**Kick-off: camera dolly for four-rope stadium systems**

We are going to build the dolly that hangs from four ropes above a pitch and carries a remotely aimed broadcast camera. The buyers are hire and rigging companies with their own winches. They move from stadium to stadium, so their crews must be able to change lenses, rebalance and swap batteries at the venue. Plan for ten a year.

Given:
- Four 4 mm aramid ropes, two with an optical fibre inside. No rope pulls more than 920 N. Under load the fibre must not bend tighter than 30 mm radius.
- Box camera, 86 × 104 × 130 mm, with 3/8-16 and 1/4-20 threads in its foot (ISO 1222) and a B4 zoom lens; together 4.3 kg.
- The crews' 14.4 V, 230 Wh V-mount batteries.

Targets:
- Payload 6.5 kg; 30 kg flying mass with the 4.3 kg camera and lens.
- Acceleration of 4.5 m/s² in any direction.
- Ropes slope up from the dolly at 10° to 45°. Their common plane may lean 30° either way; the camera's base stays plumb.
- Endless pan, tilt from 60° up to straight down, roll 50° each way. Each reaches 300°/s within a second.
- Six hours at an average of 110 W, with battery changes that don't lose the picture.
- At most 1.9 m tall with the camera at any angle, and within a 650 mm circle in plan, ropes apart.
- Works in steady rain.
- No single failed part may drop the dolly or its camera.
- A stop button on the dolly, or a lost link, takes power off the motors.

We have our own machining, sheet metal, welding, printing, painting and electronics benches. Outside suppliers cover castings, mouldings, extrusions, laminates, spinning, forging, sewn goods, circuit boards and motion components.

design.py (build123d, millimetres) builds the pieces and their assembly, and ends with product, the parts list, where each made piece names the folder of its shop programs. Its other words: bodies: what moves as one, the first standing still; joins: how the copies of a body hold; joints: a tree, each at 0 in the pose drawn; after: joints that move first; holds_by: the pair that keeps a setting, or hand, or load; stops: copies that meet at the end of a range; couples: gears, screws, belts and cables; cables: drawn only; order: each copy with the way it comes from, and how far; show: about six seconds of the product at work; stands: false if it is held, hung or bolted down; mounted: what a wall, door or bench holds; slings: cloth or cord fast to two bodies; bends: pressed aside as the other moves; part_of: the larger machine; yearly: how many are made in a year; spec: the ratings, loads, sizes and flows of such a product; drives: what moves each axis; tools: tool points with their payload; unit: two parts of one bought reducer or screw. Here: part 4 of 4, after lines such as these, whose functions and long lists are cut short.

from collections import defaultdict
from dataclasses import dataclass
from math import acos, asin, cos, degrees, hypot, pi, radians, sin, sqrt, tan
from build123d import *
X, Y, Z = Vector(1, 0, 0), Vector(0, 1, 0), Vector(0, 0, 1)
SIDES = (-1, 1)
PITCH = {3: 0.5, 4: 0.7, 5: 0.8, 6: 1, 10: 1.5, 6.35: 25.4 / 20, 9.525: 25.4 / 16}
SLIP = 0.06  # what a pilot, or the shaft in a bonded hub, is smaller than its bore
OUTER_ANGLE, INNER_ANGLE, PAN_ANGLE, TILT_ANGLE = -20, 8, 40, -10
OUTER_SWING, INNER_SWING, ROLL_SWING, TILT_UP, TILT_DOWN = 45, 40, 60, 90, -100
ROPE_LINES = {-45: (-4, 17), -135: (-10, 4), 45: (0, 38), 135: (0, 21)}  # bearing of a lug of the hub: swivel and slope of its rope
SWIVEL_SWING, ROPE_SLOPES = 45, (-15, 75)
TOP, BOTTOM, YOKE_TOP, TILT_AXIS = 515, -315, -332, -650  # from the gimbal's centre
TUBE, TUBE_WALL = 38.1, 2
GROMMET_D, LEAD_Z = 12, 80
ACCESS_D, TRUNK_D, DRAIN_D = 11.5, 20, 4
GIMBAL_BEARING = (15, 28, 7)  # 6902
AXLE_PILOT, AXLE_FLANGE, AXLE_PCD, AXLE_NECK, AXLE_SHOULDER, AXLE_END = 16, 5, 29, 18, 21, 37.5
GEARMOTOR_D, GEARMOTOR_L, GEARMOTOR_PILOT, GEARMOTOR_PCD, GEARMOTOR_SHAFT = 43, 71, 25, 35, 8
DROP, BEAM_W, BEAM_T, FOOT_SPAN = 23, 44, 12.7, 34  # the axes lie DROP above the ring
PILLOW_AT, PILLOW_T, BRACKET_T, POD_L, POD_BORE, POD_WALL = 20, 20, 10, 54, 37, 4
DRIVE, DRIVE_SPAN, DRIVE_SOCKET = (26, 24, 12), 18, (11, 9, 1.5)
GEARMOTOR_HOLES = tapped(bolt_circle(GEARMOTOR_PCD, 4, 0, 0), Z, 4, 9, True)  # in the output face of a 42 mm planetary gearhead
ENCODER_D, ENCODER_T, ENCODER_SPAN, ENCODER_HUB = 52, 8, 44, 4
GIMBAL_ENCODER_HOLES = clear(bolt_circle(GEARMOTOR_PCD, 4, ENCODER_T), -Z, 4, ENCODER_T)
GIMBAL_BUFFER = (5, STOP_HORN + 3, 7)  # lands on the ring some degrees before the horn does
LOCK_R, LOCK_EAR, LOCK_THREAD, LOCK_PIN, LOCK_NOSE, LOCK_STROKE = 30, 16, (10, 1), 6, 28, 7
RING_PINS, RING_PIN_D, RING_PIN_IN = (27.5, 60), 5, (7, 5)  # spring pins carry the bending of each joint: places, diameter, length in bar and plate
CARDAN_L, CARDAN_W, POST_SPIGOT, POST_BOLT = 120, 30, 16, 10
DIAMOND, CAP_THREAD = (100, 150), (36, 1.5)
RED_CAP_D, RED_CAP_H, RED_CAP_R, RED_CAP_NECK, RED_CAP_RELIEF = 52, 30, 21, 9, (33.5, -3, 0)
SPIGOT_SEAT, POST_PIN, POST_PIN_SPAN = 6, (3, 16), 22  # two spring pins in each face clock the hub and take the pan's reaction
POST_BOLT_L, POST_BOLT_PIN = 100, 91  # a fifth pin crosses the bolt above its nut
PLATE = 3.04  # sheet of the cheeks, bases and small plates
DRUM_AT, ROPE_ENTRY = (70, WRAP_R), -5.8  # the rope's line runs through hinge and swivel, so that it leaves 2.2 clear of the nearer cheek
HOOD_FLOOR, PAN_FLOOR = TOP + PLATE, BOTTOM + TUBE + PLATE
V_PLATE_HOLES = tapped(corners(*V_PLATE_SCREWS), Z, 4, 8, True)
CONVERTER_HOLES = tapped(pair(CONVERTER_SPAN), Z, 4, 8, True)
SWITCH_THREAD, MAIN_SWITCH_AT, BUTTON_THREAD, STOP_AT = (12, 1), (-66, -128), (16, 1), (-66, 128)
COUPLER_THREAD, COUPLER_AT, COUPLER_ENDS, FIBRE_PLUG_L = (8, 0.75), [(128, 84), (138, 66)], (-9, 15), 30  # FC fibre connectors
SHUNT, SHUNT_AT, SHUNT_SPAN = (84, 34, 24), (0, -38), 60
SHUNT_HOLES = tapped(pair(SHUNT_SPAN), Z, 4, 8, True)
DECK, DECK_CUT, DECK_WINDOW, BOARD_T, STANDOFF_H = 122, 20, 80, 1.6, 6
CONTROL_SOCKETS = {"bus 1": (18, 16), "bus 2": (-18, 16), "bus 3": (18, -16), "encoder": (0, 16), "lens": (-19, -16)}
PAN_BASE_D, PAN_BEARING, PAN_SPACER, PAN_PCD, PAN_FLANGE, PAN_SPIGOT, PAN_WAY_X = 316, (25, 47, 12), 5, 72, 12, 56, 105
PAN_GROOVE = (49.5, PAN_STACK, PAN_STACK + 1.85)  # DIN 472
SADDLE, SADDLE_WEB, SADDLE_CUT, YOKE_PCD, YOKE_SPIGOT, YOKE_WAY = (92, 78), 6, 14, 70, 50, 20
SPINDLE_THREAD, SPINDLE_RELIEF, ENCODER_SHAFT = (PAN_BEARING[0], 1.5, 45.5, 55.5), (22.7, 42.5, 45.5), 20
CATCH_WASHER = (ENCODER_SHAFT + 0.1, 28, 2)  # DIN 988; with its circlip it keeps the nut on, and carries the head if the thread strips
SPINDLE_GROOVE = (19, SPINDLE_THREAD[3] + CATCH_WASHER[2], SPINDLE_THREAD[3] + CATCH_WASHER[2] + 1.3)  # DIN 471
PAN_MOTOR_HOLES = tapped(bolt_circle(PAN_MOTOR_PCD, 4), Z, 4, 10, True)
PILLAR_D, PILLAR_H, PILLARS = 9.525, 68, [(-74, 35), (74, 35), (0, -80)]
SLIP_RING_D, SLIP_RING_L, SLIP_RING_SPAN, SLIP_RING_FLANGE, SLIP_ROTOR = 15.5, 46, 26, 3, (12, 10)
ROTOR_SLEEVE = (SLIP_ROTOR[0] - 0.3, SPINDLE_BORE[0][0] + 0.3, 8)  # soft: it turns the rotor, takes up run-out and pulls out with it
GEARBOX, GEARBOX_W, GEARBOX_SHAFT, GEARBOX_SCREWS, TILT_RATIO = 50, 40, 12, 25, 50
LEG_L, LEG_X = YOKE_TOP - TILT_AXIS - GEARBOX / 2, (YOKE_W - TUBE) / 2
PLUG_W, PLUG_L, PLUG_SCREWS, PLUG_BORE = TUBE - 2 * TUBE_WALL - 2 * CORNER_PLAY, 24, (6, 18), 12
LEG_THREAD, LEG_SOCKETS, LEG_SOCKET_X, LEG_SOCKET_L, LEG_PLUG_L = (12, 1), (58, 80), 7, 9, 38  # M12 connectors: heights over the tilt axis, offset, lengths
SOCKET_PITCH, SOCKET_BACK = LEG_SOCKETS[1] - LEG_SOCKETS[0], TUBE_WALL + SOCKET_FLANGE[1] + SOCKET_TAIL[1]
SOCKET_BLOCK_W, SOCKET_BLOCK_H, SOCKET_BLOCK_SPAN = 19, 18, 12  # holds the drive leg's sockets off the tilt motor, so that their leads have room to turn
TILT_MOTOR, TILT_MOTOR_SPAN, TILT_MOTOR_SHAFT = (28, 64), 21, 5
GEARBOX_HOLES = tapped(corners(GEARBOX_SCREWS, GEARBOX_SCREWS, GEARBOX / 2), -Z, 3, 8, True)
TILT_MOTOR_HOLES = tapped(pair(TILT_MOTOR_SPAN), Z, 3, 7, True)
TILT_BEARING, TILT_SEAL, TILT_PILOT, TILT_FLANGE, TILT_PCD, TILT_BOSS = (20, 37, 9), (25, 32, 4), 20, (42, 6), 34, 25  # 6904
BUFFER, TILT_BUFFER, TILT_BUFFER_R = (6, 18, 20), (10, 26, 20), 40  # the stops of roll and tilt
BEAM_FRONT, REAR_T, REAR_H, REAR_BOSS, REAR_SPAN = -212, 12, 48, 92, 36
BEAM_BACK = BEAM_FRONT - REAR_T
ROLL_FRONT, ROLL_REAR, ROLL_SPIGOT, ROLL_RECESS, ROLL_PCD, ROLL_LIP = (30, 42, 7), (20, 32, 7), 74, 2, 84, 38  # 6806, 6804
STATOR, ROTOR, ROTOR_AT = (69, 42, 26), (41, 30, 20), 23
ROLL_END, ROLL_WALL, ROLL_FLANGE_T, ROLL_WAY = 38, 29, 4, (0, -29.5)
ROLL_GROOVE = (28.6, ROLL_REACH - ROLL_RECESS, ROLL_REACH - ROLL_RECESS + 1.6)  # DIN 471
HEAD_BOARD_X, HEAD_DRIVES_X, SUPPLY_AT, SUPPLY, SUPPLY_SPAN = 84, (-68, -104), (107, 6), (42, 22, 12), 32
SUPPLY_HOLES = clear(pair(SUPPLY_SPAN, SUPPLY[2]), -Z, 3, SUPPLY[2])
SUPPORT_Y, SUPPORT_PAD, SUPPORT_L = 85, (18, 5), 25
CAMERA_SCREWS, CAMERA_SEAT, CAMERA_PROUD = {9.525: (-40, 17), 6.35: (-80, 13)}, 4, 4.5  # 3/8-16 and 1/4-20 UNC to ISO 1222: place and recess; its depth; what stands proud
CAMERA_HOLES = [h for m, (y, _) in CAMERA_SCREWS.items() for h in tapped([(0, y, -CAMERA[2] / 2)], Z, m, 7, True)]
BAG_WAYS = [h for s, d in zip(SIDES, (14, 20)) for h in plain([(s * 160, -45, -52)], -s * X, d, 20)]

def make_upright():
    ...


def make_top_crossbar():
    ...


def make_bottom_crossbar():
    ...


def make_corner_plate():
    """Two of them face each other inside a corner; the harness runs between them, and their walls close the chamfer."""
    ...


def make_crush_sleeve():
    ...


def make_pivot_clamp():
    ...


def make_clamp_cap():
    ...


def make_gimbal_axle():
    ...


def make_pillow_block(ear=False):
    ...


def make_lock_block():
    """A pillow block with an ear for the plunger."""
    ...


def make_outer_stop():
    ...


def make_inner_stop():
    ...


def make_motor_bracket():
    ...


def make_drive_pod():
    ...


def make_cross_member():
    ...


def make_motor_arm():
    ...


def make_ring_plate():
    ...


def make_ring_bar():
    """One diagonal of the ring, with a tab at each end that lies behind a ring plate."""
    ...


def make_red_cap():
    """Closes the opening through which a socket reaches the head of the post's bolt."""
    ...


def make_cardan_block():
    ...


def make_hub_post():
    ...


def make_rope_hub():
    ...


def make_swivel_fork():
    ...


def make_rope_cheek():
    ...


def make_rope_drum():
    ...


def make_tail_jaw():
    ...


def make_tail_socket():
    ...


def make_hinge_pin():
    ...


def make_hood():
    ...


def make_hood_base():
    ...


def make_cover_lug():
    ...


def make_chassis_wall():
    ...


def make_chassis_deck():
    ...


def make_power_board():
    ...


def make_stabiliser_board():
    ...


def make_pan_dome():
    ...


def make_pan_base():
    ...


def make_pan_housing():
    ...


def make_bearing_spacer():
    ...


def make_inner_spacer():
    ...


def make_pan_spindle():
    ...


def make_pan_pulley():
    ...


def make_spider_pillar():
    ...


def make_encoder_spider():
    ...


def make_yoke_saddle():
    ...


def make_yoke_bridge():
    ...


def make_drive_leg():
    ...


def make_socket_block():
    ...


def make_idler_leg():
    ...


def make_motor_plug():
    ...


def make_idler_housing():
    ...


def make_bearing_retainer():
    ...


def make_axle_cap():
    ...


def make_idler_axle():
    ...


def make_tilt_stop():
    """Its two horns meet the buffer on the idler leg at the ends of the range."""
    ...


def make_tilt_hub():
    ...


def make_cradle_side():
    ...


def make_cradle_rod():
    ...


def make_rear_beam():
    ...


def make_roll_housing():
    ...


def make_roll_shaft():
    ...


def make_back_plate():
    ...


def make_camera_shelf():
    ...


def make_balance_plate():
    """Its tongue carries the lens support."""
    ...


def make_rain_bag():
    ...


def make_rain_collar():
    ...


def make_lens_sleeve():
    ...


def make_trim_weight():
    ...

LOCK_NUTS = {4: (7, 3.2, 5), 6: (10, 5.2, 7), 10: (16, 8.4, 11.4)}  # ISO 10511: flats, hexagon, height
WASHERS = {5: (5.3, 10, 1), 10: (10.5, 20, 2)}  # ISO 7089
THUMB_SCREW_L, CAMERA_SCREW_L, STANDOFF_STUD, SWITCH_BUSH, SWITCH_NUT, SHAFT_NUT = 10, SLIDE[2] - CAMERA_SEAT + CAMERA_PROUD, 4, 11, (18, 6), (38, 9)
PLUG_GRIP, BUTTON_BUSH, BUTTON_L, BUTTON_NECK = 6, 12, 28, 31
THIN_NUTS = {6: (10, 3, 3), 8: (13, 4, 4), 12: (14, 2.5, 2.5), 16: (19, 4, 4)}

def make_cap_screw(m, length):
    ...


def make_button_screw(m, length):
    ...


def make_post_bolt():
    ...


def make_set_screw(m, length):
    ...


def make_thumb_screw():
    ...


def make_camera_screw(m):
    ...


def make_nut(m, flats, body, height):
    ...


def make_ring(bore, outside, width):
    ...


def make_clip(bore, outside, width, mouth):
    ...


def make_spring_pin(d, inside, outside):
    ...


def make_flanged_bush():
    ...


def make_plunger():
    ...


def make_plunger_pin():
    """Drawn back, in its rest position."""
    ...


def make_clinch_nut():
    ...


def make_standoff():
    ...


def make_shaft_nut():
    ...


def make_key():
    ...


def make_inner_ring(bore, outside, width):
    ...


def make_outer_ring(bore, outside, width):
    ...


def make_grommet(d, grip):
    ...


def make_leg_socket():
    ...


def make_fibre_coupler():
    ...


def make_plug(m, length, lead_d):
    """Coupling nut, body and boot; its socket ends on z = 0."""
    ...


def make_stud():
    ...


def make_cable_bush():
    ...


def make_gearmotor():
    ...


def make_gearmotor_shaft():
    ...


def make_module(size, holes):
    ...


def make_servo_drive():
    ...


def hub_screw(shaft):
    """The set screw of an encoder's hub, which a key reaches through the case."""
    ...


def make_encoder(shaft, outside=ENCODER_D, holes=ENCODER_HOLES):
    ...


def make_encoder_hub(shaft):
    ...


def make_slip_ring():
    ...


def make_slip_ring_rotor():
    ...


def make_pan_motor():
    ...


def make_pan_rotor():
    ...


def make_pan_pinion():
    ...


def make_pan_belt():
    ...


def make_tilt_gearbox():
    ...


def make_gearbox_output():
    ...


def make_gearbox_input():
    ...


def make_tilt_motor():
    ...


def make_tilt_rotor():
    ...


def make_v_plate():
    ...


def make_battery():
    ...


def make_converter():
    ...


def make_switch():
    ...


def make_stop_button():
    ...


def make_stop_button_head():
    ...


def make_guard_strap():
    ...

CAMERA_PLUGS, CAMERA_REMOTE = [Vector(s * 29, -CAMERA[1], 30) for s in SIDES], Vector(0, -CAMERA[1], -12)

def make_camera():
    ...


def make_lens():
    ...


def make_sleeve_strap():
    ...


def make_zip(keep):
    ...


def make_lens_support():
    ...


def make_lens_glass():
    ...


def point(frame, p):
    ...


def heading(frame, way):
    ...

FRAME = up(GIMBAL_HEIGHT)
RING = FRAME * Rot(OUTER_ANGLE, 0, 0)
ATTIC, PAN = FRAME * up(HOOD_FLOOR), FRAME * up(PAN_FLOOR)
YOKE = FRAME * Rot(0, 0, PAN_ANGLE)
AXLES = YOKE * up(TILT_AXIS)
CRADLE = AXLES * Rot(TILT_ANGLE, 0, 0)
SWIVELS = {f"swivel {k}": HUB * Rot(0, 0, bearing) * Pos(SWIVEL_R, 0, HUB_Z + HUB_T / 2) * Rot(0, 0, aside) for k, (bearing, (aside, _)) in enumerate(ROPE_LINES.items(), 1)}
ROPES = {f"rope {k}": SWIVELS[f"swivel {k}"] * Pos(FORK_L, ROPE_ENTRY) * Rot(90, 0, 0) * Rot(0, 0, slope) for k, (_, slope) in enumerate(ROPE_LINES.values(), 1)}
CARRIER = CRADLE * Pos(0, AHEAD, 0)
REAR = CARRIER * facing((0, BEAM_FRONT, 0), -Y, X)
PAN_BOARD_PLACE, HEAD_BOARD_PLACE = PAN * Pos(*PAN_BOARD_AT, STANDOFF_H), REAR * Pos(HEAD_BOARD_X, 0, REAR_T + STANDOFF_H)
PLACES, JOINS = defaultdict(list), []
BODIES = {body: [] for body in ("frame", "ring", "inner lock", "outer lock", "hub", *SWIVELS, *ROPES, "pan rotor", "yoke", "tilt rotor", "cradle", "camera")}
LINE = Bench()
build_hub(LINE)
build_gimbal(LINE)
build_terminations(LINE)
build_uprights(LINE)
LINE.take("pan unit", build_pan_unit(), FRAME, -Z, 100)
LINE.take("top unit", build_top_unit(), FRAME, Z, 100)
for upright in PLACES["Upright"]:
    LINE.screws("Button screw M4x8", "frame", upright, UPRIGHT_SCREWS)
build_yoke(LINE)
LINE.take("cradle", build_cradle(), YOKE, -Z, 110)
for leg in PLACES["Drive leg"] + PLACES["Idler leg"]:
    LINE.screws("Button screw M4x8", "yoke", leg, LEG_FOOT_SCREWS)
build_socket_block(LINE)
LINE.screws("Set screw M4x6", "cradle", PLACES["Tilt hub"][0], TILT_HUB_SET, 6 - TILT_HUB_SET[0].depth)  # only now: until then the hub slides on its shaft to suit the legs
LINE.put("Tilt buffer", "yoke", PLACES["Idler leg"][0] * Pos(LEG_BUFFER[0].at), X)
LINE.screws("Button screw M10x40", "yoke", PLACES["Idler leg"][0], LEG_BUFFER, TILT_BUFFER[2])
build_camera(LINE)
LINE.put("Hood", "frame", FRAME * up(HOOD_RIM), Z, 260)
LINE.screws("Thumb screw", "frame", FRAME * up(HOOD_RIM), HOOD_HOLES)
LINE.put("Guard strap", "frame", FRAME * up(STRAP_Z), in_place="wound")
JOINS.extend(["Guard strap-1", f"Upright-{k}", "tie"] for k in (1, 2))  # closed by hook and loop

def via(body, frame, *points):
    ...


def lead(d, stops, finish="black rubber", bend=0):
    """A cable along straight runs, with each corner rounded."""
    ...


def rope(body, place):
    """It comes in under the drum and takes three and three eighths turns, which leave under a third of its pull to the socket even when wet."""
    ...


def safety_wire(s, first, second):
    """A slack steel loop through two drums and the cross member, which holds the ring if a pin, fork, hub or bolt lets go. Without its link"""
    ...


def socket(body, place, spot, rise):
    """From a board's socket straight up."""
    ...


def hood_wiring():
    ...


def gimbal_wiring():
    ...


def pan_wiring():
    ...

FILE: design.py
def head_wiring():
    def board(name, rise=32):
        return socket("cradle", HEAD_BOARD_PLACE, CONTROL_SOCKETS[name], rise)

    def behind(*spots):
        """Places on the cradle, by their distance behind the rear beam."""
        return via("cradle", CARRIER, *((x, BEAM_BACK - back, z) for x, back, z in spots))

    def from_plug(s, z, out):
        y = plug_y - SOCKET_BLOCK_H * (s < 0)
        return via("yoke", AXLES, (s * socket_x, y, z), (s * socket_x, y - out, z))

    def in_drive_leg(*spots):
        """Places by their distance outward from the tilt motor's axis."""
        return via("yoke", AXLES, *((-LEG_X - out, y, z) for out, y, z in spots))

    def right_loop(out, aside):
        """Hangs low enough for the whole range of tilt."""
        return (via("yoke", AXLES, (204 + aside, -138 - out, -48), (196 + aside, -56 + out, -104 - out))
                + via("cradle", CRADLE, *((x, right.Y + out, right.Z + aside) for x in (190 + aside, 112 - out))) + behind((106 - out, 30, -60 + aside)))

    def through_roll_shaft(plug):
        return behind((plug.X / 9, 62, 2)) + via("camera", CARRIER, (plug.X / 9, plug.Y - 30, 2), (0.83 * plug.X, plug.Y - 12, 0.83 * plug.Z))

    def down_the_yoke(y, z):
        rotor, run, past = PAN_FLOOR + PILLAR_H + PLATE - SLIP_RING_L - SLIP_ROTOR[1], YOKE_TOP - 21, 12.5 * y / abs(y)
        return (via("yoke", YOKE, (0, y, rotor), (0, y, run), (YOKE_PCD / 2, past, run), (130, y, run), (LEG_X, y, run))
                + via("yoke", AXLES, (socket_x, 13, 150), (socket_x, 13, z), (socket_x, inside, z)))

    (left, right), face, side, top = (h.at for h in BAG_WAYS), DRIVE[2] / 2, DRIVE[1] / 2 + DRIVE_SOCKET[2], DRIVE[2] + DRIVE_SOCKET[2]
    socket_x, plug_y, inside = LEG_X + LEG_SOCKET_X, -TUBE / 2 - LEG_SOCKET_L - LEG_PLUG_L, SOCKET_BACK - TUBE / 2
    (roll_x, tilt_x), (low, high), motor = HEAD_DRIVES_X, LEG_SOCKETS, GEARBOX / 2 + PLUG_L + TILT_MOTOR[1]
    (x, z), front, end, encoder_x = SUPPLY_AT, -REAR_T - SUPPLY[2], ROLL_END + ENCODER_T / 2, LEG_X - (TUBE + ENCODER_T) / 2
    cables = [lead(7, down_the_yoke(2, high), bend=21.5), lead(2.5, down_the_yoke(-4, low)),
              lead(7, from_plug(1, high, 22) + right_loop(4, 0) + board("bus 3")[::-1], bend=50),
              lead(4, from_plug(1, low, 22) + right_loop(-3, -3) + behind((50, 62, -22)) + through_roll_shaft(CAMERA_PLUGS[1]), bend=30),
              lead(2.5, via("yoke", AXLES, (encoder_x, -ENCODER_D / 2, 0), (encoder_x, -60, 0), (210, -105, 0)) + right_loop(-3, 4) + board("encoder", 24)[::-1], bend=30)]
    past_the_motor = ([(-10, -6, motor + 12), (15, -8, motor + 12), (15, -8, low + 14), (LEG_SOCKET_X, -15, low)],
                      [(-10, 6, motor + 20), (13.5, -12.5, motor + 20), (13.5, -12.5, high + 18), (LEG_SOCKET_X, -11.5, high)])
    for s, d, level, run in zip(SIDES, (3.5, 5), LEG_SOCKETS, past_the_motor):
        cables.append(lead(d - 0.5, in_drive_leg((-10, 6 * s, motor), *run, (LEG_SOCKET_X, inside - SOCKET_BLOCK_H, level)), bend=13.6))
        cables.append(lead(d, from_plug(-1, level, 29) + via("yoke", AXLES, (-236 - 3 * s, -48, -25), (-204, -32, -90 - 5 * s))
                           + via("cradle", CRADLE, (-170, left.Y, left.Z - 2.5 * s), (-116, left.Y, left.Z - 2.5 * s))
                           + behind((tilt_x + 3 * s, face, left.Z - 2.5 * s), (tilt_x + 3 * s, face, -side))))
    cables += [lead(6, board("bus 2", 28) + behind((20, 14, 52), (-30, 11, 50), (roll_x, face, 42), (roll_x, face, side))),
               lead(5, behind((roll_x, top, 5), (roll_x, top + 20, 5), (tilt_x, top + 20, 5), (tilt_x, top, 5))),
               lead(6, behind((0, STATOR[2] + 1, ROLL_WAY[1]), (0, end + 16, ROLL_WAY[1]), (roll_x, end + 8, -50), (roll_x, face, -42), (roll_x, face, -side)), bend=19),
               lead(2.5, behind((-ENCODER_D / 2, end, -4), (roll_x, end, -4), (roll_x, top, -4))),
               lead(3, board("bus 1", 24) + behind((x, 11, 42), (x, front - 16, 36), (x, front - 16, z + 4), (x, front, z + 4))),
               lead(4, behind((x, front, z - 5), (x, front - 16, z - 5), (x, front - 16, -36), (x - 10, 26, -36), (45, 62, -4)) + through_roll_shaft(CAMERA_PLUGS[0]), bend=14),
               lead(2.5, board("lens", 48) + behind((0, 57, -4)) + via("camera", CARRIER, (0, CAMERA_REMOTE.Y - 35, -4), CAMERA_REMOTE - 18 * Y, CAMERA_REMOTE - 4 * Y)),
               lead(2.5, via("camera", CARRIER, (36, 0, -20), (36, 20, -20), (46, 42, -10), (46, 56, -10)))]
    return cables


# ================================================================ the product
ANODISED, ALLOY, STRONG_ALLOY, SHEET_ALLOY, STAINLESS = "#18181a anodised aluminium", "aluminium 6061-T6", "aluminium 7075-T6", "aluminium 5052-H32", "stainless steel 303"
MADE = {
    (ALLOY, ANODISED): ["Upright", "Top crossbar", "Bottom crossbar", "Corner plate", "Crush sleeve", "Pillow block", "Lock block", "Motor bracket", "Drive pod", "Motor arm", "Ring plate", "Ring bar",
                        "Rope drum", "Tail jaw", "Hood base", "Cover lug", "Chassis deck", "Pan base", "Pan housing", "Pan pulley", "Spider pillar",
                        "Encoder spider", "Yoke saddle", "Yoke bridge", "Drive leg", "Idler leg", "Socket block", "Motor plug", "Idler housing", "Bearing retainer", "Axle cap",
                        "Cradle side", "Cradle rod", "Rear beam", "Roll housing", "Back plate", "Camera shelf", "Balance plate"],
    (STRONG_ALLOY, ANODISED): ["Pivot clamp", "Clamp cap", "Cross member", "Cardan block", "Hub post", "Rope hub", "Swivel fork", "Rope cheek", "Inner stop", "Outer stop", "Tilt hub", "Idler axle", "Tilt stop", "Roll shaft"],
    (ALLOY, "#c0141e anodised aluminium"): ["Red cap"],
    (SHEET_ALLOY, "#101012 paint"): ["Hood", "Pan dome", "Chassis wall"],
    (STAINLESS, "stainless steel"): ["Gimbal axle", "Tail socket", "Hinge pin", "Pan spindle", "Bearing spacer", "Inner spacer"],
    ("free-cutting steel 11SMnPb30", "zinc steel"): ["Trim weight"],
    ("fabric", "#121214 plastic"): ["Rain bag", "Rain collar", "Lens sleeve"],
    ("FR4", "green plastic"): ["Power board", "Stabiliser board"],
}


def thread(male, d, pitch, z0, z1, y=0):
    return {"male": male, "d": d, "pitch": pitch, "from": [0, y, z0], "to": [0, y, z1]}


def threads(holes):
    return [{"male": False, "d": h.thread, "pitch": PITCH[h.thread], "from": list(h.at), "to": list(h.at + h.along * h.thread_depth)} for h in holes]


def bought(name, grams, finish="black plastic", **more):
    return {"bought": name, "grams": grams, "finish": finish, **more}


# Every screw in a tapped hole is set with medium thread locker, except the thumb screws and the camera's; every through bolt has a lock nut.
# Bonded rings and hubs take a medium retaining compound, which lets go under a puller.
STANDARDS = {"Cap screw": "ISO4762", "Button screw": "ISO7380", "Set screw": "ISO4026", "Lock nut": "ISO10511", "Washer": "ISO7089", "Stud": "ROD", "Thin nut": "ISO4035"}
BLACK_SCREWS = ("Cap screw M5x16", "Button screw M5x20", "Button screw M4x20", "Button screw M4x10", "Cap screw M4x10", "Cap screw M6x12", "Cap screw M6x16", "Stud M6x100", "Lock nut M6", "Cap screw M6x20")
GIMBAL_MOTOR = "sealed DC servo gearmotor 24 V 30 W, 43 mm, planetary 66:1, with encoder"
PAN_SERVO, TILT_SERVO = "flat brushless servo motor 24 V 150 W, 90 mm, 0.45 N m", "sealed brushless servo motor 24 V 80 W, 28 mm, 0.08 N m"
ANGLE_GEAR, TORQUE_MOTOR = "sealed right-angle strain wave gearbox 50:1 with 1:1 bevel input, size 50, backlash 2 arcmin, output bearing for 200 N radial", "frameless torque motor 70 x 18, 24 V 7 A, 1.25 N m"
CAPSULE, ANGULAR = "capsule slip ring 15.5 mm, 30 x 2 A and 75 ohm video", "angular-contact ball bearing 7005 2RS, 25 x 47 x 12, matched for light preload"
ENCODER, LENS = "potted absolute hollow-shaft encoder IP67, 19 bit, 5 V, bore {}", "wide broadcast zoom lens with servo drive and shade, B4"
PLUNGER, MUSHROOM = "spring index plunger with rest position, M10x1, pin 6", "sealed latching mushroom stop button 30 mm, two contacts normally closed, 36 V 5 A"
BOUGHT = {
    **{name: {"bought": f"{STANDARDS[kind]} {size}", "material": "stainless steel 304", "finish": "blackened steel" if name in BLACK_SCREWS else "stainless steel"}
       for name in PLACES for kind, _, size in [name.rpartition(" ")] if kind in STANDARDS},
    **{f"Roll tail bearing {ring} ring": {"bought": "BEARING 6804"} for ring in ("inner", "outer")},
    **{f"{name} bearing {ring} ring": bought(kind, grams * share, "steel", material="bearing steel 100Cr6") for ring, share in (("inner", 0.3), ("outer", 0.7)) for name, kind, grams in
       (("Gimbal", "ball bearing 6902 2RS, 15 x 28 x 7", 16), ("Pan", ANGULAR, 80), ("Tilt", "ball bearing 6904 2RS, 20 x 37 x 9", 38), ("Roll", "ball bearing 6806 2RS, 30 x 42 x 7", 26))},
    "Gimbal gearmotor": bought(GIMBAL_MOTOR, 430, "black paint", threads=threads(GEARMOTOR_HOLES)), "Gimbal gearmotor shaft": bought(GIMBAL_MOTOR, 15, "steel"),
    "Pan motor": bought(PAN_SERVO, 610, "black paint", threads=threads(PAN_MOTOR_HOLES)), "Pan motor rotor": bought(PAN_SERVO, 17, "steel"),
    "Tilt motor": bought(TILT_SERVO, 200, "black paint", threads=threads(TILT_MOTOR_HOLES)), "Tilt motor rotor": bought(TILT_SERVO, 10, "steel"),
    "Tilt gearbox": bought(ANGLE_GEAR, 230, "aluminium", threads=threads(GEARBOX_HOLES)),
    "Tilt gearbox input": bought(ANGLE_GEAR, 15, "steel"), "Tilt gearbox output": bought(ANGLE_GEAR, 110, "blackened steel"),
    "Roll stator": bought(TORQUE_MOTOR, 260, "copper"), "Roll rotor": bought(TORQUE_MOTOR, 80, "steel"),
    "Axis encoder": bought(ENCODER.format(ENCODER_SHAFT), 22), "Axis encoder hub": bought(ENCODER.format(ENCODER_SHAFT), 6, "aluminium", threads=threads(hub_screw(ENCODER_SHAFT))),
    "Tilt encoder": bought(ENCODER.format(TILT_BOSS), 20), "Tilt encoder hub": bought(ENCODER.format(TILT_BOSS), 7, "aluminium", threads=threads(hub_screw(TILT_BOSS))),
    "Gimbal encoder": bought(ENCODER.format(AXLE_NECK), 16), "Gimbal encoder hub": bought(ENCODER.format(AXLE_NECK), 5, "aluminium", threads=threads(hub_screw(AXLE_NECK))),
    "Lock plunger": bought(PLUNGER, 14, "blackened steel", threads=[thread(True, *LOCK_THREAD, 0, -LOCK_NOSE)]), "Lock plunger pin": bought(PLUNGER, 12, "blackened steel"),
    "Gimbal buffer": bought("rubber stop bush on a steel liner, 5 x 15 x 7, 90 Shore A", 2, "black rubber", material="rubber NBR"),
    "Flanged bush": bought("flanged polymer plain bush 10 x 12 x 7", 0.6, "dark grey plastic"),
    "Post pin": bought("coiled spring pin ISO 8750 3x16", 0.6, "stainless steel", material="stainless spring steel 301"),
    "Cap screw M10x100": bought("cap screw ISO 4762 M10x100, cross-drilled 3", 70, "stainless steel", material="stainless steel 304", threads=[thread(True, POST_BOLT, PITCH[POST_BOLT], 32 - POST_BOLT_L, -POST_BOLT_L)]),
    "Slip ring": bought(CAPSULE, 18), "Slip ring rotor": bought(CAPSULE, 4),
    "Servo drive": bought("potted servo drive module IP67, 12 to 48 V, 10 A, 20 A peak, CAN", 20, "aluminium"),
    "Camera supply": bought("potted DC converter module 18 to 75 V in, 12 V 4 A out", 30, "aluminium"),
    "Fibre converter": bought("fibre converter for 3G-SDI video, audio, CAN and two relay contacts, 18 to 75 V 8 W", 520, "grey paint", threads=threads(CONVERTER_HOLES)),
    "Battery": bought("V-mount lithium-ion battery 14.4 V 230 Wh with protection and thermistor", 1350, "dark grey plastic"),
    "Battery plate": bought("V-mount battery plate with sprung latch and lead, 15 A", 150, threads=threads(V_PLATE_HOLES)),
    "Main switch": bought("sealed toggle switch 36 V 30 A", 30, threads=[thread(True, *SWITCH_THREAD, 0, SWITCH_BUSH)]),
    "Stop button": bought(MUSHROOM, 24, threads=[thread(True, *BUTTON_THREAD, 0, -BUTTON_BUSH)]), "Stop button head": bought(MUSHROOM, 6, "dark red plastic"),
    "Button nut": bought("panel nut M16x1", 3, "steel", threads=[thread(False, *BUTTON_THREAD, 0, THIN_NUTS[16][1])]),
    "Shunt regulator": bought("braking shunt regulator with resistor, set to 35 V, 10 A peak", 110, "aluminium", threads=threads(SHUNT_HOLES)),
    "Switch nut": {"bought": "ISO4035 M12x1", "finish": "blackened steel"}, "Clinch nut": {"bought": "CLINCH M4"},
    "Board standoff": bought("male-female hexagon standoff M3 x 6 + 4", 1.2, "brass", threads=[thread(True, 3, PITCH[3], 0, -STANDOFF_STUD), thread(False, 3, PITCH[3], STANDOFF_H, 0.8)]),
    "Thumb screw": bought("knurled thumb screw DIN 464 M4x10 with locking patch", 8, "blackened steel", threads=[thread(True, 4, PITCH[4], 0, -THUMB_SCREW_L)]),
    **{f"{size} camera screw": bought(f"camera screw {name} UNC", grams, "stainless steel", threads=[thread(True, m, PITCH[m], 0, -CAMERA_SCREW_L)])
       for m, (size, name, grams) in zip(CAMERA_SCREWS, (("Large", "3/8-16", 11), ("Small", "1/4-20", 6)))},
    "Preload nut": bought("self-locking shaft nut KMK 5, M25x1.5", 30, "steel", threads=[thread(False, *SPINDLE_THREAD[:2], 0, SHAFT_NUT[1])]),
    "Spring pin": bought("coiled spring pin ISO 8750 5x12", 1.1, "stainless steel", material="stainless spring steel 301"),
    "Fibre coupler": bought("single-mode fibre bulkhead coupler FC", 6, "steel", threads=[thread(True, *COUPLER_THREAD, z, end) for z, end in zip((-2, 0), COUPLER_ENDS)]),
    "Fibre plug": bought("fibre plug FC with boot", 5, threads=[thread(False, *COUPLER_THREAD, -PLUG_GRIP, 0)]), "Coupler nut": {"bought": "ISO4035 M8x0.75"},
    "Pulley key": bought("parallel key DIN 6885-3 A 6x4x12", 2, "steel"),
    "Pan circlip": bought("circlip DIN 472 47x1.75", 6, "blackened steel", material="spring steel", flexible=True),
    "Spindle circlip": bought("circlip DIN 471 20x1.2", 1.3, "blackened steel", material="spring steel", flexible=True),
    "Catch washer": bought("support washer DIN 988 S 20x28x2", 4.7, "blackened steel"),
    "Rotor sleeve": bought("silicone rubber sleeve 12 x 17 x 8", 1, "black rubber", material="silicone rubber"),
    "Roll circlip": bought("circlip DIN 471 30x1.5", 3, "blackened steel", material="spring steel", flexible=True),
    "Pan pinion": bought("flanged timing pulley 3 mm GT, 24 teeth", 12, "aluminium"),
    "Pan belt": bought("timing belt 486-3GT-9", 12, "black rubber", material="rubber CR"),
    "Tilt seal": bought("shaft seal 25 x 32 x 4", 3, "black rubber", material="rubber NBR"),
    "Grommet": bought("cable grommet 12 x 9", 1, "black rubber", material="rubber EPDM"),
    "Yoke grommet": bought("cable grommet 20 x 17 for 2 mm", 2, "black rubber", material="rubber EPDM"),
    "Leg socket": bought("sealed panel connector M12, rear-mounted", 7, "steel", threads=[thread(True, *LEG_THREAD, -TUBE_WALL, LEG_SOCKET_L)]),  # four inserts, each keyed differently: bus, video, motor, Hall sensors
    "Socket nut": bought("panel nut M12x1", 1.2, "blackened steel", threads=[thread(False, *LEG_THREAD, 0, THIN_NUTS[12][1])]),
    "Leg plug": bought("sealed cable plug M12 with boot", 13, threads=[thread(False, *LEG_THREAD, -PLUG_GRIP, 0)]),
    "Trunk grommet": bought("cable grommet 20 x 17 for 5 mm", 2, "black rubber", material="rubber EPDM"),
    "Cable bush": bought("push-in cable grommet 12 x 9", 1, "black rubber", material="rubber EPDM"),
    "Guard strap": bought("hook-and-loop webbing strap 38 mm", 30, material="fabric"),
    "Sleeve strap": bought("hook-and-loop webbing strap 12 mm", 5, material="fabric"),
    **{f"{name} zip": bought(f"waterproof open-end zip, {length} mm", 9, material="fabric") for name, length in (("Upper", 460), ("Lower", 480))},
    "Head buffer": bought("rubber stop bush on a steel liner, 6 x 18 x 20, 90 Shore A", 12, "black rubber", material="rubber NBR"),
    "Tilt buffer": bought("rubber stop bush on a steel liner, 10 x 26 x 20, 90 Shore A", 16, "black rubber", material="rubber NBR"),
    "Button screw M10x40": {"bought": "ISO7380 M10x40", "material": "bolt steel 23MnB4", "finish": "zinc steel"},  # class 10.9, zinc flake: it stops the cradle from full speed
    "Lens support": bought("levelling screw M6x25 with plastic pad", 7, threads=[thread(True, 6, PITCH[6], 0, -SUPPORT_L)]),
    "Camera": bought("2/3-inch broadcast box camera, 12 V 24 W", 1700, "dark grey paint", threads=threads(CAMERA_HOLES)),
    "Zoom lens": bought(LENS, 2500), "Zoom lens glass": bought(LENS, 100, "clear", material="glass"),
}


def hinge(name, on, moves, frame, axis, **more):
    return {"name": name, "type": "hinge", "on": on, "moves": moves, "at": list(frame.position), "axis": heading(frame, axis), **more}


if __name__ == "__main__":
    def copies(name, piece):
        return [place * piece for place in PLACES[name]]

    assembly = Compound(children=[
        *copies("Cardan block", make_cardan_block()),  # Cardan block
        *copies("Hub post", make_hub_post()),  # Hub post
        *copies("Post pin", make_spring_pin(POST_PIN[0], POST_PIN[1] / 2, POST_PIN[1] / 2)),  # Post pin
        *copies("Rope hub", make_rope_hub()),  # Rope hub
        *copies("Flanged bush", make_flanged_bush()),  # Flanged bush
        *copies("Swivel fork", make_swivel_fork()),  # Swivel fork
        *copies("Cap screw M6x40", make_cap_screw(6, 40)),  # Cap screw M6x40
        *copies("Washer M10", make_ring(*WASHERS[10])),  # Washer M10
        *copies("Cap screw M10x100", make_post_bolt()),  # Cap screw M10x100
        *copies("Lock nut M10", make_nut(10, *LOCK_NUTS[10])),  # Lock nut M10
        *copies("Gimbal axle", make_gimbal_axle()),  # Gimbal axle
        *copies("Cap screw M4x12", make_cap_screw(4, 12)),  # Cap screw M4x12
        *copies("Gimbal bearing inner ring", make_inner_ring(*GIMBAL_BEARING)),  # Gimbal bearing inner ring
        *copies("Gimbal bearing outer ring", make_outer_ring(*GIMBAL_BEARING)),  # Gimbal bearing outer ring
        *copies("Pillow block", make_pillow_block()),  # Pillow block
        *copies("Lock block", make_lock_block()),  # Lock block
        *copies("Lock plunger", make_plunger()),  # Lock plunger
        *copies("Lock plunger pin", make_plunger_pin()),  # Lock plunger pin
        *copies("Inner stop", make_inner_stop()),  # Inner stop
        *copies("Outer stop", make_outer_stop()),  # Outer stop
        *copies("Cap screw M4x16", make_cap_screw(4, 16)),  # Cap screw M4x16
        *copies("Gimbal buffer", make_ring(*GIMBAL_BUFFER)),  # Gimbal buffer
        *copies("Button screw M5x12", make_button_screw(5, 12)),  # Button screw M5x12
        *copies("Gimbal encoder", make_encoder(AXLE_NECK, GEARMOTOR_D, GIMBAL_ENCODER_HOLES)),  # Gimbal encoder
        *copies("Gimbal encoder hub", make_encoder_hub(AXLE_NECK)),  # Gimbal encoder hub
        *copies("Set screw M3x3", make_set_screw(3, 3)),  # Set screw M3x3
        *copies("Button screw M4x25", make_button_screw(4, 25)),  # Button screw M4x25
        *copies("Button screw M4x35", make_button_screw(4, 35)),  # Button screw M4x35
        *copies("Cross member", make_cross_member()),  # Cross member
        *copies("Gimbal gearmotor", make_gearmotor()),  # Gimbal gearmotor
        *copies("Gimbal gearmotor shaft", make_gearmotor_shaft()),  # Gimbal gearmotor shaft
        *copies("Motor bracket", make_motor_bracket()),  # Motor bracket
        *copies("Button screw M3x16", make_button_screw(3, 16)),  # Button screw M3x16
        *copies("Cable bush", make_cable_bush()),  # Cable bush
        *copies("Button screw M5x20", make_button_screw(5, 20)),  # Button screw M5x20
        *copies("Drive pod", make_drive_pod()),  # Drive pod
        *copies("Servo drive", make_servo_drive()),  # Servo drive
        *copies("Button screw M4x20", make_button_screw(4, 20)),  # Button screw M4x20
        *copies("Red cap", make_red_cap()),  # Red cap
        *copies("Ring plate", make_ring_plate()),  # Ring plate
        *copies("Cap screw M5x16", make_cap_screw(5, 16)),  # Cap screw M5x16
        *copies("Ring bar", make_ring_bar()),  # Ring bar
        *copies("Spring pin", make_spring_pin(RING_PIN_D, *RING_PIN_IN)),  # Spring pin
        *copies("Motor arm", make_motor_arm()),  # Motor arm
        *copies("Pivot clamp", make_pivot_clamp()),  # Pivot clamp
        *copies("Rope cheek", make_rope_cheek()),  # Rope cheek
        *copies("Rope drum", make_rope_drum()),  # Rope drum
        *copies("Tail jaw", make_tail_jaw()),  # Tail jaw
        *copies("Tail socket", make_tail_socket()),  # Tail socket
        *copies("Lock nut M4", make_nut(4, *LOCK_NUTS[4])),  # Lock nut M4
        *copies("Hinge pin", make_hinge_pin()),  # Hinge pin
        *copies("Cap screw M6x35", make_cap_screw(6, 35)),  # Cap screw M6x35
        *copies("Upright", make_upright()),  # Upright
        *copies("Clamp cap", make_clamp_cap()),  # Clamp cap
        *copies("Cap screw M5x20", make_cap_screw(5, 20)),  # Cap screw M5x20
        *copies("Grommet", make_grommet(GROMMET_D, TUBE_WALL)),  # Grommet
        *copies("Bottom crossbar", make_bottom_crossbar()),  # Bottom crossbar
        *copies("Crush sleeve", make_crush_sleeve()),  # Crush sleeve
        *copies("Corner plate", make_corner_plate()),  # Corner plate
        *copies("Button screw M4x8", make_button_screw(4, 8)),  # Button screw M4x8
        *copies("Pan base", make_pan_base()),  # Pan base
        *copies("Trunk grommet", make_grommet(TRUNK_D, PLATE + TUBE_WALL)),  # Trunk grommet
        *copies("Pan housing", make_pan_housing()),  # Pan housing
        *copies("Cap screw M6x20", make_cap_screw(6, 20)),  # Cap screw M6x20
        *copies("Cap screw M6x12", make_cap_screw(6, 12)),  # Cap screw M6x12
        *copies("Cover lug", make_cover_lug()),  # Cover lug
        *copies("Pan bearing inner ring", make_inner_ring(*PAN_BEARING)),  # Pan bearing inner ring
        *copies("Pan bearing outer ring", make_outer_ring(*PAN_BEARING)),  # Pan bearing outer ring
        *copies("Bearing spacer", make_bearing_spacer()),  # Bearing spacer
        *copies("Inner spacer", make_inner_spacer()),  # Inner spacer
        *copies("Pan circlip", make_clip(41, PAN_GROOVE[0], 1.75, 10)),  # Pan circlip
        *copies("Pan spindle", make_pan_spindle()),  # Pan spindle
        *copies("Pulley key", make_key()),  # Pulley key
        *copies("Pan pulley", make_pan_pulley()),  # Pan pulley
        *copies("Preload nut", make_shaft_nut()),  # Preload nut
        *copies("Catch washer", make_ring(*CATCH_WASHER)),  # Catch washer
        *copies("Spindle circlip", make_clip(SPINDLE_GROOVE[0], 24.2, 1.2, 3)),  # Spindle circlip
        *copies("Pan motor", make_pan_motor()),  # Pan motor
        *copies("Pan motor rotor", make_pan_rotor()),  # Pan motor rotor
        *copies("Pan pinion", make_pan_pinion()),  # Pan pinion
        *copies("Pan belt", make_pan_belt()),  # Pan belt
        *copies("Cap screw M4x10", make_cap_screw(4, 10)),  # Cap screw M4x10
        *copies("Spider pillar", make_spider_pillar()),  # Spider pillar
        *copies("Board standoff", make_standoff()),  # Board standoff
        *copies("Stabiliser board", make_stabiliser_board()),  # Stabiliser board
        *copies("Cap screw M3x6", make_cap_screw(3, 6)),  # Cap screw M3x6
        *copies("Encoder spider", make_encoder_spider()),  # Encoder spider
        *copies("Axis encoder", make_encoder(ENCODER_SHAFT)),  # Axis encoder
        *copies("Axis encoder hub", make_encoder_hub(ENCODER_SHAFT)),  # Axis encoder hub
        *copies("Button screw M3x12", make_button_screw(3, 12)),  # Button screw M3x12
        *copies("Slip ring", make_slip_ring()),  # Slip ring
        *copies("Slip ring rotor", make_slip_ring_rotor()),  # Slip ring rotor
        *copies("Rotor sleeve", make_ring(*ROTOR_SLEEVE)),  # Rotor sleeve
        *copies("Button screw M3x6", make_button_screw(3, 6)),  # Button screw M3x6
        *copies("Pan dome", make_pan_dome()),  # Pan dome
        *copies("Button screw M4x10", make_button_screw(4, 10)),  # Button screw M4x10
        *copies("Top crossbar", make_top_crossbar()),  # Top crossbar
        *copies("Fibre coupler", make_fibre_coupler()),  # Fibre coupler
        *copies("Hood base", make_hood_base()),  # Hood base
        *copies("Lock nut M6", make_nut(6, *LOCK_NUTS[6])),  # Lock nut M6
        *copies("Main switch", make_switch()),  # Main switch
        *copies("Switch nut", make_nut(SWITCH_THREAD[0], *SWITCH_NUT, SWITCH_NUT[1])),  # Switch nut
        *copies("Stop button", make_stop_button()),  # Stop button
        *copies("Stop button head", make_stop_button_head()),  # Stop button head
        *copies("Button nut", make_nut(16, *THIN_NUTS[16])),  # Button nut
        *copies("Coupler nut", make_nut(8, *THIN_NUTS[8])),  # Coupler nut
        *copies("Fibre plug", make_plug(COUPLER_THREAD[0], FIBRE_PLUG_L, 3)),  # Fibre plug
        *copies("Stud M6x100", make_stud()),  # Stud M6x100
        *copies("Trim weight", make_trim_weight()),  # Trim weight
        *copies("Fibre converter", make_converter()),  # Fibre converter
        *copies("Shunt regulator", make_module(SHUNT, SHUNT_HOLES)),  # Shunt regulator
        *copies("Chassis wall", make_chassis_wall()),  # Chassis wall
        *copies("Clinch nut", make_clinch_nut()),  # Clinch nut
        *copies("Battery plate", make_v_plate()),  # Battery plate
        *copies("Chassis deck", make_chassis_deck()),  # Chassis deck
        *copies("Power board", make_power_board()),  # Power board
        *copies("Battery", make_battery()),  # Battery
        *copies("Yoke saddle", make_yoke_saddle()),  # Yoke saddle
        *copies("Cap screw M6x16", make_cap_screw(6, 16)),  # Cap screw M6x16
        *copies("Yoke bridge", make_yoke_bridge()),  # Yoke bridge
        *copies("Yoke grommet", make_grommet(YOKE_WAY, TUBE_WALL)),  # Yoke grommet
        *copies("Drive leg", make_drive_leg()),  # Drive leg
        *copies("Leg socket", make_leg_socket()),  # Leg socket
        *copies("Socket nut", make_nut(12, *THIN_NUTS[12])),  # Socket nut
        *copies("Leg plug", make_plug(LEG_THREAD[0], LEG_PLUG_L, 7)),  # Leg plug
        *copies("Idler leg", make_idler_leg()),  # Idler leg
        *copies("Socket block", make_socket_block()),  # Socket block
        *copies("Button screw M3x20", make_button_screw(3, 20)),  # Button screw M3x20
        *copies("Rear beam", make_rear_beam()),  # Rear beam
        *copies("Roll bearing inner ring", make_inner_ring(*ROLL_FRONT)),  # Roll bearing inner ring
        *copies("Roll bearing outer ring", make_outer_ring(*ROLL_FRONT)),  # Roll bearing outer ring
        *copies("Roll shaft", make_roll_shaft()),  # Roll shaft
        *copies("Roll circlip", make_clip(ROLL_GROOVE[0], 34, 1.5, 4)),  # Roll circlip
        *copies("Roll rotor", make_ring(ROTOR[1], ROTOR[0], ROTOR[2])),  # Roll rotor
        *copies("Roll housing", make_roll_housing()),  # Roll housing
        *copies("Roll tail bearing inner ring", make_inner_ring(*ROLL_REAR)),  # Roll tail bearing inner ring
        *copies("Roll tail bearing outer ring", make_outer_ring(*ROLL_REAR)),  # Roll tail bearing outer ring
        *copies("Roll stator", make_ring(STATOR[1], STATOR[0] - SLIP, STATOR[2])),  # Roll stator
        *copies("Camera supply", make_module(SUPPLY, SUPPLY_HOLES)),  # Camera supply
        *copies("Back plate", make_back_plate()),  # Back plate
        *copies("Camera shelf", make_camera_shelf()),  # Camera shelf
        *copies("Button screw M5x16", make_button_screw(5, 16)),  # Button screw M5x16
        *copies("Cap screw M4x14", make_cap_screw(4, 14)),  # Cap screw M4x14
        *copies("Cradle side", make_cradle_side()),  # Cradle side
        *copies("Tilt hub", make_tilt_hub()),  # Tilt hub
        *copies("Cradle rod", make_cradle_rod()),  # Cradle rod
        *copies("Idler axle", make_idler_axle()),  # Idler axle
        *copies("Tilt stop", make_tilt_stop()),  # Tilt stop
        *copies("Head buffer", make_ring(*BUFFER)),  # Head buffer
        *copies("Cap screw M6x30", make_cap_screw(6, 30)),  # Cap screw M6x30
        *copies("Motor plug", make_motor_plug()),  # Motor plug
        *copies("Tilt motor", make_tilt_motor()),  # Tilt motor
        *copies("Tilt motor rotor", make_tilt_rotor()),  # Tilt motor rotor
        *copies("Tilt gearbox", make_tilt_gearbox()),  # Tilt gearbox
        *copies("Tilt gearbox input", make_gearbox_input()),  # Tilt gearbox input
        *copies("Tilt gearbox output", make_gearbox_output()),  # Tilt gearbox output
        *copies("Cap screw M3x30", make_cap_screw(3, 30)),  # Cap screw M3x30
        *copies("Set screw M4x6", make_set_screw(4, 6)),  # Set screw M4x6
        *copies("Idler housing", make_idler_housing()),  # Idler housing
        *copies("Tilt bearing inner ring", make_inner_ring(*TILT_BEARING)),  # Tilt bearing inner ring
        *copies("Tilt bearing outer ring", make_outer_ring(*TILT_BEARING)),  # Tilt bearing outer ring
        *copies("Bearing retainer", make_bearing_retainer()),  # Bearing retainer
        *copies("Tilt seal", make_ring(*TILT_SEAL)),  # Tilt seal
        *copies("Tilt encoder", make_encoder(TILT_BOSS)),  # Tilt encoder
        *copies("Tilt encoder hub", make_encoder_hub(TILT_BOSS)),  # Tilt encoder hub
        *copies("Axle cap", make_axle_cap()),  # Axle cap
        *copies("Button screw M3x8", make_button_screw(3, 8)),  # Button screw M3x8
        *copies("Tilt buffer", make_ring(*TILT_BUFFER)),  # Tilt buffer
        *copies("Button screw M10x40", make_button_screw(10, 40)),  # Button screw M10x40
        *copies("Camera", make_camera()),  # Camera
        *copies("Balance plate", make_balance_plate()),  # Balance plate
        *copies("Large camera screw", make_camera_screw(9.525)),  # Large camera screw
        *copies("Small camera screw", make_camera_screw(6.35)),  # Small camera screw
        *copies("Washer M5", make_ring(*WASHERS[5])),  # Washer M5
        *copies("Button screw M5x14", make_button_screw(5, 14)),  # Button screw M5x14
        *copies("Lens support", make_lens_support()),  # Lens support
        *copies("Thin nut M6", make_nut(6, *THIN_NUTS[6])),  # Thin nut M6
        *copies("Rain bag", make_rain_bag()),  # Rain bag

        *copies("Lower zip", make_zip(Keep.BOTTOM)),  # Lower zip
        *copies("Upper zip", make_zip(Keep.TOP)),  # Upper zip
        *copies("Rain collar", make_rain_collar()),  # Rain collar
        *copies("Zoom lens", make_lens()),  # Zoom lens
        *copies("Zoom lens glass", make_lens_glass()),  # Zoom lens glass
        *copies("Lens sleeve", make_lens_sleeve()),  # Lens sleeve
        *copies("Sleeve strap", make_sleeve_strap()),  # Sleeve strap
        *copies("Hood", make_hood()),  # Hood
        *copies("Thumb screw", make_thumb_screw()),  # Thumb screw
        *copies("Guard strap", make_guard_strap()),  # Guard strap
    ])

product = {
    "name": "Cable camera dolly",
    "yearly": 10,
    "part_of": "four-winch stadium camera system",
    "stands": False,
    "mounted": ["Rope hub-1"],  # it hangs on the four ropes by their terminations, and is bolted to nothing
    "pieces": {**{name: {"folder": name.lower().replace(" ", "_"), "material": material, "finish": finish} for (material, finish), names in MADE.items() for name in names}, **BOUGHT},
    "bodies": BODIES,
    "joins": JOINS,
    "joints": [
        # The frame hangs from the hub; it is the first body because it stays plumb in flight, while ring and hub tip with the ropes
        hinge("outer gimbal", "frame", "ring", FRAME, X, range=[-OUTER_SWING - OUTER_ANGLE, OUTER_SWING - OUTER_ANGLE]),
        hinge("inner gimbal", "ring", "hub", RING, Y, range=[-INNER_SWING - INNER_ANGLE, INNER_SWING - INNER_ANGLE]),
        hinge("pan", "frame", "yoke", PAN, Z),
        hinge("tilt", "yoke", "cradle", AXLES, X, range=[TILT_DOWN - TILT_ANGLE, TILT_UP - TILT_ANGLE]),
        hinge("roll", "cradle", "camera", REAR, -Z, range=[-ROLL_SWING, ROLL_SWING]),
        hinge("pan rotor", "frame", "pan rotor", PLACES["Pan motor"][0], Z),
        hinge("tilt rotor", "yoke", "tilt rotor", PLACES["Tilt motor"][0], Z),
        *(hinge(name, "hub", name, place, Z, range=[-SWIVEL_SWING - aside, SWIVEL_SWING - aside], holds_by="load") for (name, place), (aside, _) in zip(SWIVELS.items(), ROPE_LINES.values())),
        *(hinge(name, swivel, name, place, Z, range=[end - slope for end in ROPE_SLOPES], holds_by="load")  # fork and cheeks follow the pull of their rope
          for swivel, (name, place), (_, slope) in zip(SWIVELS, ROPES.items(), ROPE_LINES.values())),
        *({"name": f"{axis} lock", "type": "slide", "on": "ring", "moves": f"{axis} lock", "at": list(place.position), "axis": heading(place, -Z), "range": [0, LOCK_STROKE],
           "after": {f"{axis} gimbal": -angle}, "holds_by": [f"Lock plunger-{k}", f"Lock plunger pin-{k}"]}
          for k, (axis, angle, place) in enumerate(zip(("inner", "outer"), (INNER_ANGLE, OUTER_ANGLE), PLACES["Lock plunger"]), 1)),
    ],
    "stops": [{"joint": joint, "at": end - drawn, "between": [moving, fixed]} for joint, drawn, ends, moving, stops in (
        ("outer gimbal", OUTER_ANGLE, (-OUTER_SWING, OUTER_SWING), "Outer stop-1", ["Ring plate-4"] * 2), ("inner gimbal", INNER_ANGLE, (-INNER_SWING, INNER_SWING), "Inner stop-1", ["Cross member-1"] * 2),
        ("tilt", TILT_ANGLE, (TILT_DOWN, TILT_UP), "Tilt stop-1", ["Tilt buffer-1"] * 2), ("roll", 0, (-ROLL_SWING, ROLL_SWING), "Back plate-1", ["Head buffer-2", "Head buffer-1"]))
        for end, fixed in zip(ends, stops)],
    "bends": [[f"Gimbal buffer-{k}", beam] for k, beam in enumerate(["Cross member-1"] * 2 + ["Ring plate-4"] * 2, 1)],
    "slings": [["Lens sleeve-1", "cradle", "camera"]],  # sewn to the collar and strapped to the shade, it wrings as the camera rolls
    "couples": [
        {"follows": "pan rotor", "drive": "pan", "between": ["Pan pinion-1", "Pan pulley-1"], "belt": "Pan belt-1"},
        {"follows": "tilt rotor", "drive": "tilt", "ratio": TILT_RATIO, "between": ["Tilt gearbox input-1", "Tilt gearbox output-1"], "unit": True},
    ],
    "drives": [  # each gimbal axis has two gearmotors of 3.5 N m: one is named, and the rating is that of both
        {"joint": "inner gimbal", "by": ["Gimbal gearmotor-1", "Gimbal gearmotor shaft-1"], "rated": 7, "peak": 14, "speed": 300, "brake": False},
        {"joint": "outer gimbal", "by": ["Gimbal gearmotor shaft-3", "Gimbal gearmotor-3"], "rated": 7, "peak": 14, "speed": 300, "brake": False},
        {"joint": "pan", "by": ["Pan motor-1", "Pan motor rotor-1"], "rated": 2.6, "peak": 6, "speed": 360, "brake": False},
        {"joint": "tilt", "by": ["Tilt motor-1", "Tilt motor rotor-1"], "rated": 3, "peak": 6, "speed": 360, "brake": False},
        {"joint": "roll", "by": ["Roll stator-1", "Roll rotor-1"], "rated": 1.25, "peak": 3.5, "speed": 360, "brake": False},  # peak: at the drive's 20 A
    ],
    "tools": [{"on": "Balance plate-1", "at": list(CRADLE.position), "payload_kg": 6.5}],  # the rated payload includes the 4.3 kg of camera and lens that are drawn
    # Rails. Two strings of two 14.4 V batteries, 15 A a string, feed the power board through ideal diodes and the main switch:
    #   DRIVE 28.8 V, behind two 30 A relays in series. The stop button, a stop on the ground, a lost link or the power board's swing sensor (30 degrees a second) drops them, and they close again only
    #   after a start from the ground has precharged the rail. Fuses: trunk 20 A, gimbal 10 A, and 10 A to the shunt regulator, which burns the braking current at 35 V.
    #   It gives 18 A with every motor at its nameplate power. At peak torque and full speed the drives draw from it: pan 4.8, tilt 3.3, roll 9.8, each gimbal axis 5 A.
    #   LOGIC 28.8 V, 4 A fuse; 12 V 4 A for camera and lens from the camera supply; 5 V and 3.3 V on each stabiliser board.
    # Inner gimbal: gearmotors 1 and 2 and gimbal encoder 1 on servo drive 1 in the near pod, lead down the left upright.
    # Outer gimbal: gearmotors 3 and 4 and gimbal encoder 2 on servo drive 2 in the far pod, lead down the right upright.
    # Pan: motor on servo drive 3; encoder and the frame's inertial unit on stabiliser board 1; trunk down the right upright.
    # Tilt: motor and its Hall sensors on servo drive 5 by the left loop; encoder on stabiliser board 2 by the right loop. Both loops unplug at the legs.
    # Roll: motor and encoder on servo drive 4. The cradle's inertial unit and the RS-422 line to the camera, which passes it on to the lens, are on stabiliser board 2.
    # Slip ring, 2 A a way: DRIVE 11, LOGIC 2, return 13, CAN 2, monitor 1. The CAN bus ends on the power board and in servo drive 5.
    # Power cores in mm2: main switch 4, batteries and trunk 2.5, right loop and the roll and pan motors 1.5, gimbal leads 0.75, tilt motor 0.5, gearmotors 0.25.
    # Each lead goes into its tube before the corner is closed, with slit grommets and plugs that pass the bare holes. Only the legs' and the fibres' plugs are drawn
    # Video: camera, roll shaft, right loop, slip ring, left upright, fibre converter, and the fibres of ropes 1 and 3. No axis has a brake.
    "cables": [*(rope(name, place) for name, place in ROPES.items()), safety_wire(1, "rope 1", "rope 3"), safety_wire(-1, "rope 4", "rope 2"),
               *hood_wiring(), *gimbal_wiring(), *pan_wiring(), *head_wiring()],
    "order": LINE.steps,
    "show": [
        {"move": {"pan": 140, "tilt": -20, "outer gimbal": 20, "inner gimbal": -8, "rope 2": 10, "rope 3": -22}, "seconds": 1.6},
        {"move": {"pan": 200, "tilt": -65, "outer gimbal": 38, "inner gimbal": -18, "roll": -15, "swivel 1": -10, "swivel 2": 20}, "seconds": 1.3},
        {"move": {"pan": 120, "tilt": 35, "outer gimbal": 15, "inner gimbal": 6, "roll": 30, "swivel 3": 15, "swivel 4": -15}, "seconds": 1.6},
        {"move": dict.fromkeys(("pan", "tilt", "roll", "outer gimbal", "inner gimbal", *SWIVELS, *ROPES), 0), "seconds": 1.5},
    ],
    "spec": {
        "grams": 30000,
        "size": [None, None, 1560], "volts": 28.8, "watts": 110, "run_hours": 6,
        "loads": [{"on": "Rope drum-2", "newtons": 920, "way": heading(ROPES["rope 2"], X), "at": list(point(ROPES["rope 2"], (DRUM_AT[0], 0, 0)))}],  # a rope at its flattest
    },
}
product["pieces"]["Red cap"]["threads"] = [thread(True, *CAP_THREAD, -RED_CAP_NECK, RED_CAP_RELIEF[1])]
product["pieces"]["Cross member"]["threads"] = [thread(False, *CAP_THREAD, 0, BEAM_T)]
product["pieces"]["Lock block"]["threads"] = [thread(False, *LOCK_THREAD, PILLOW_T, 0, LOCK_R)]
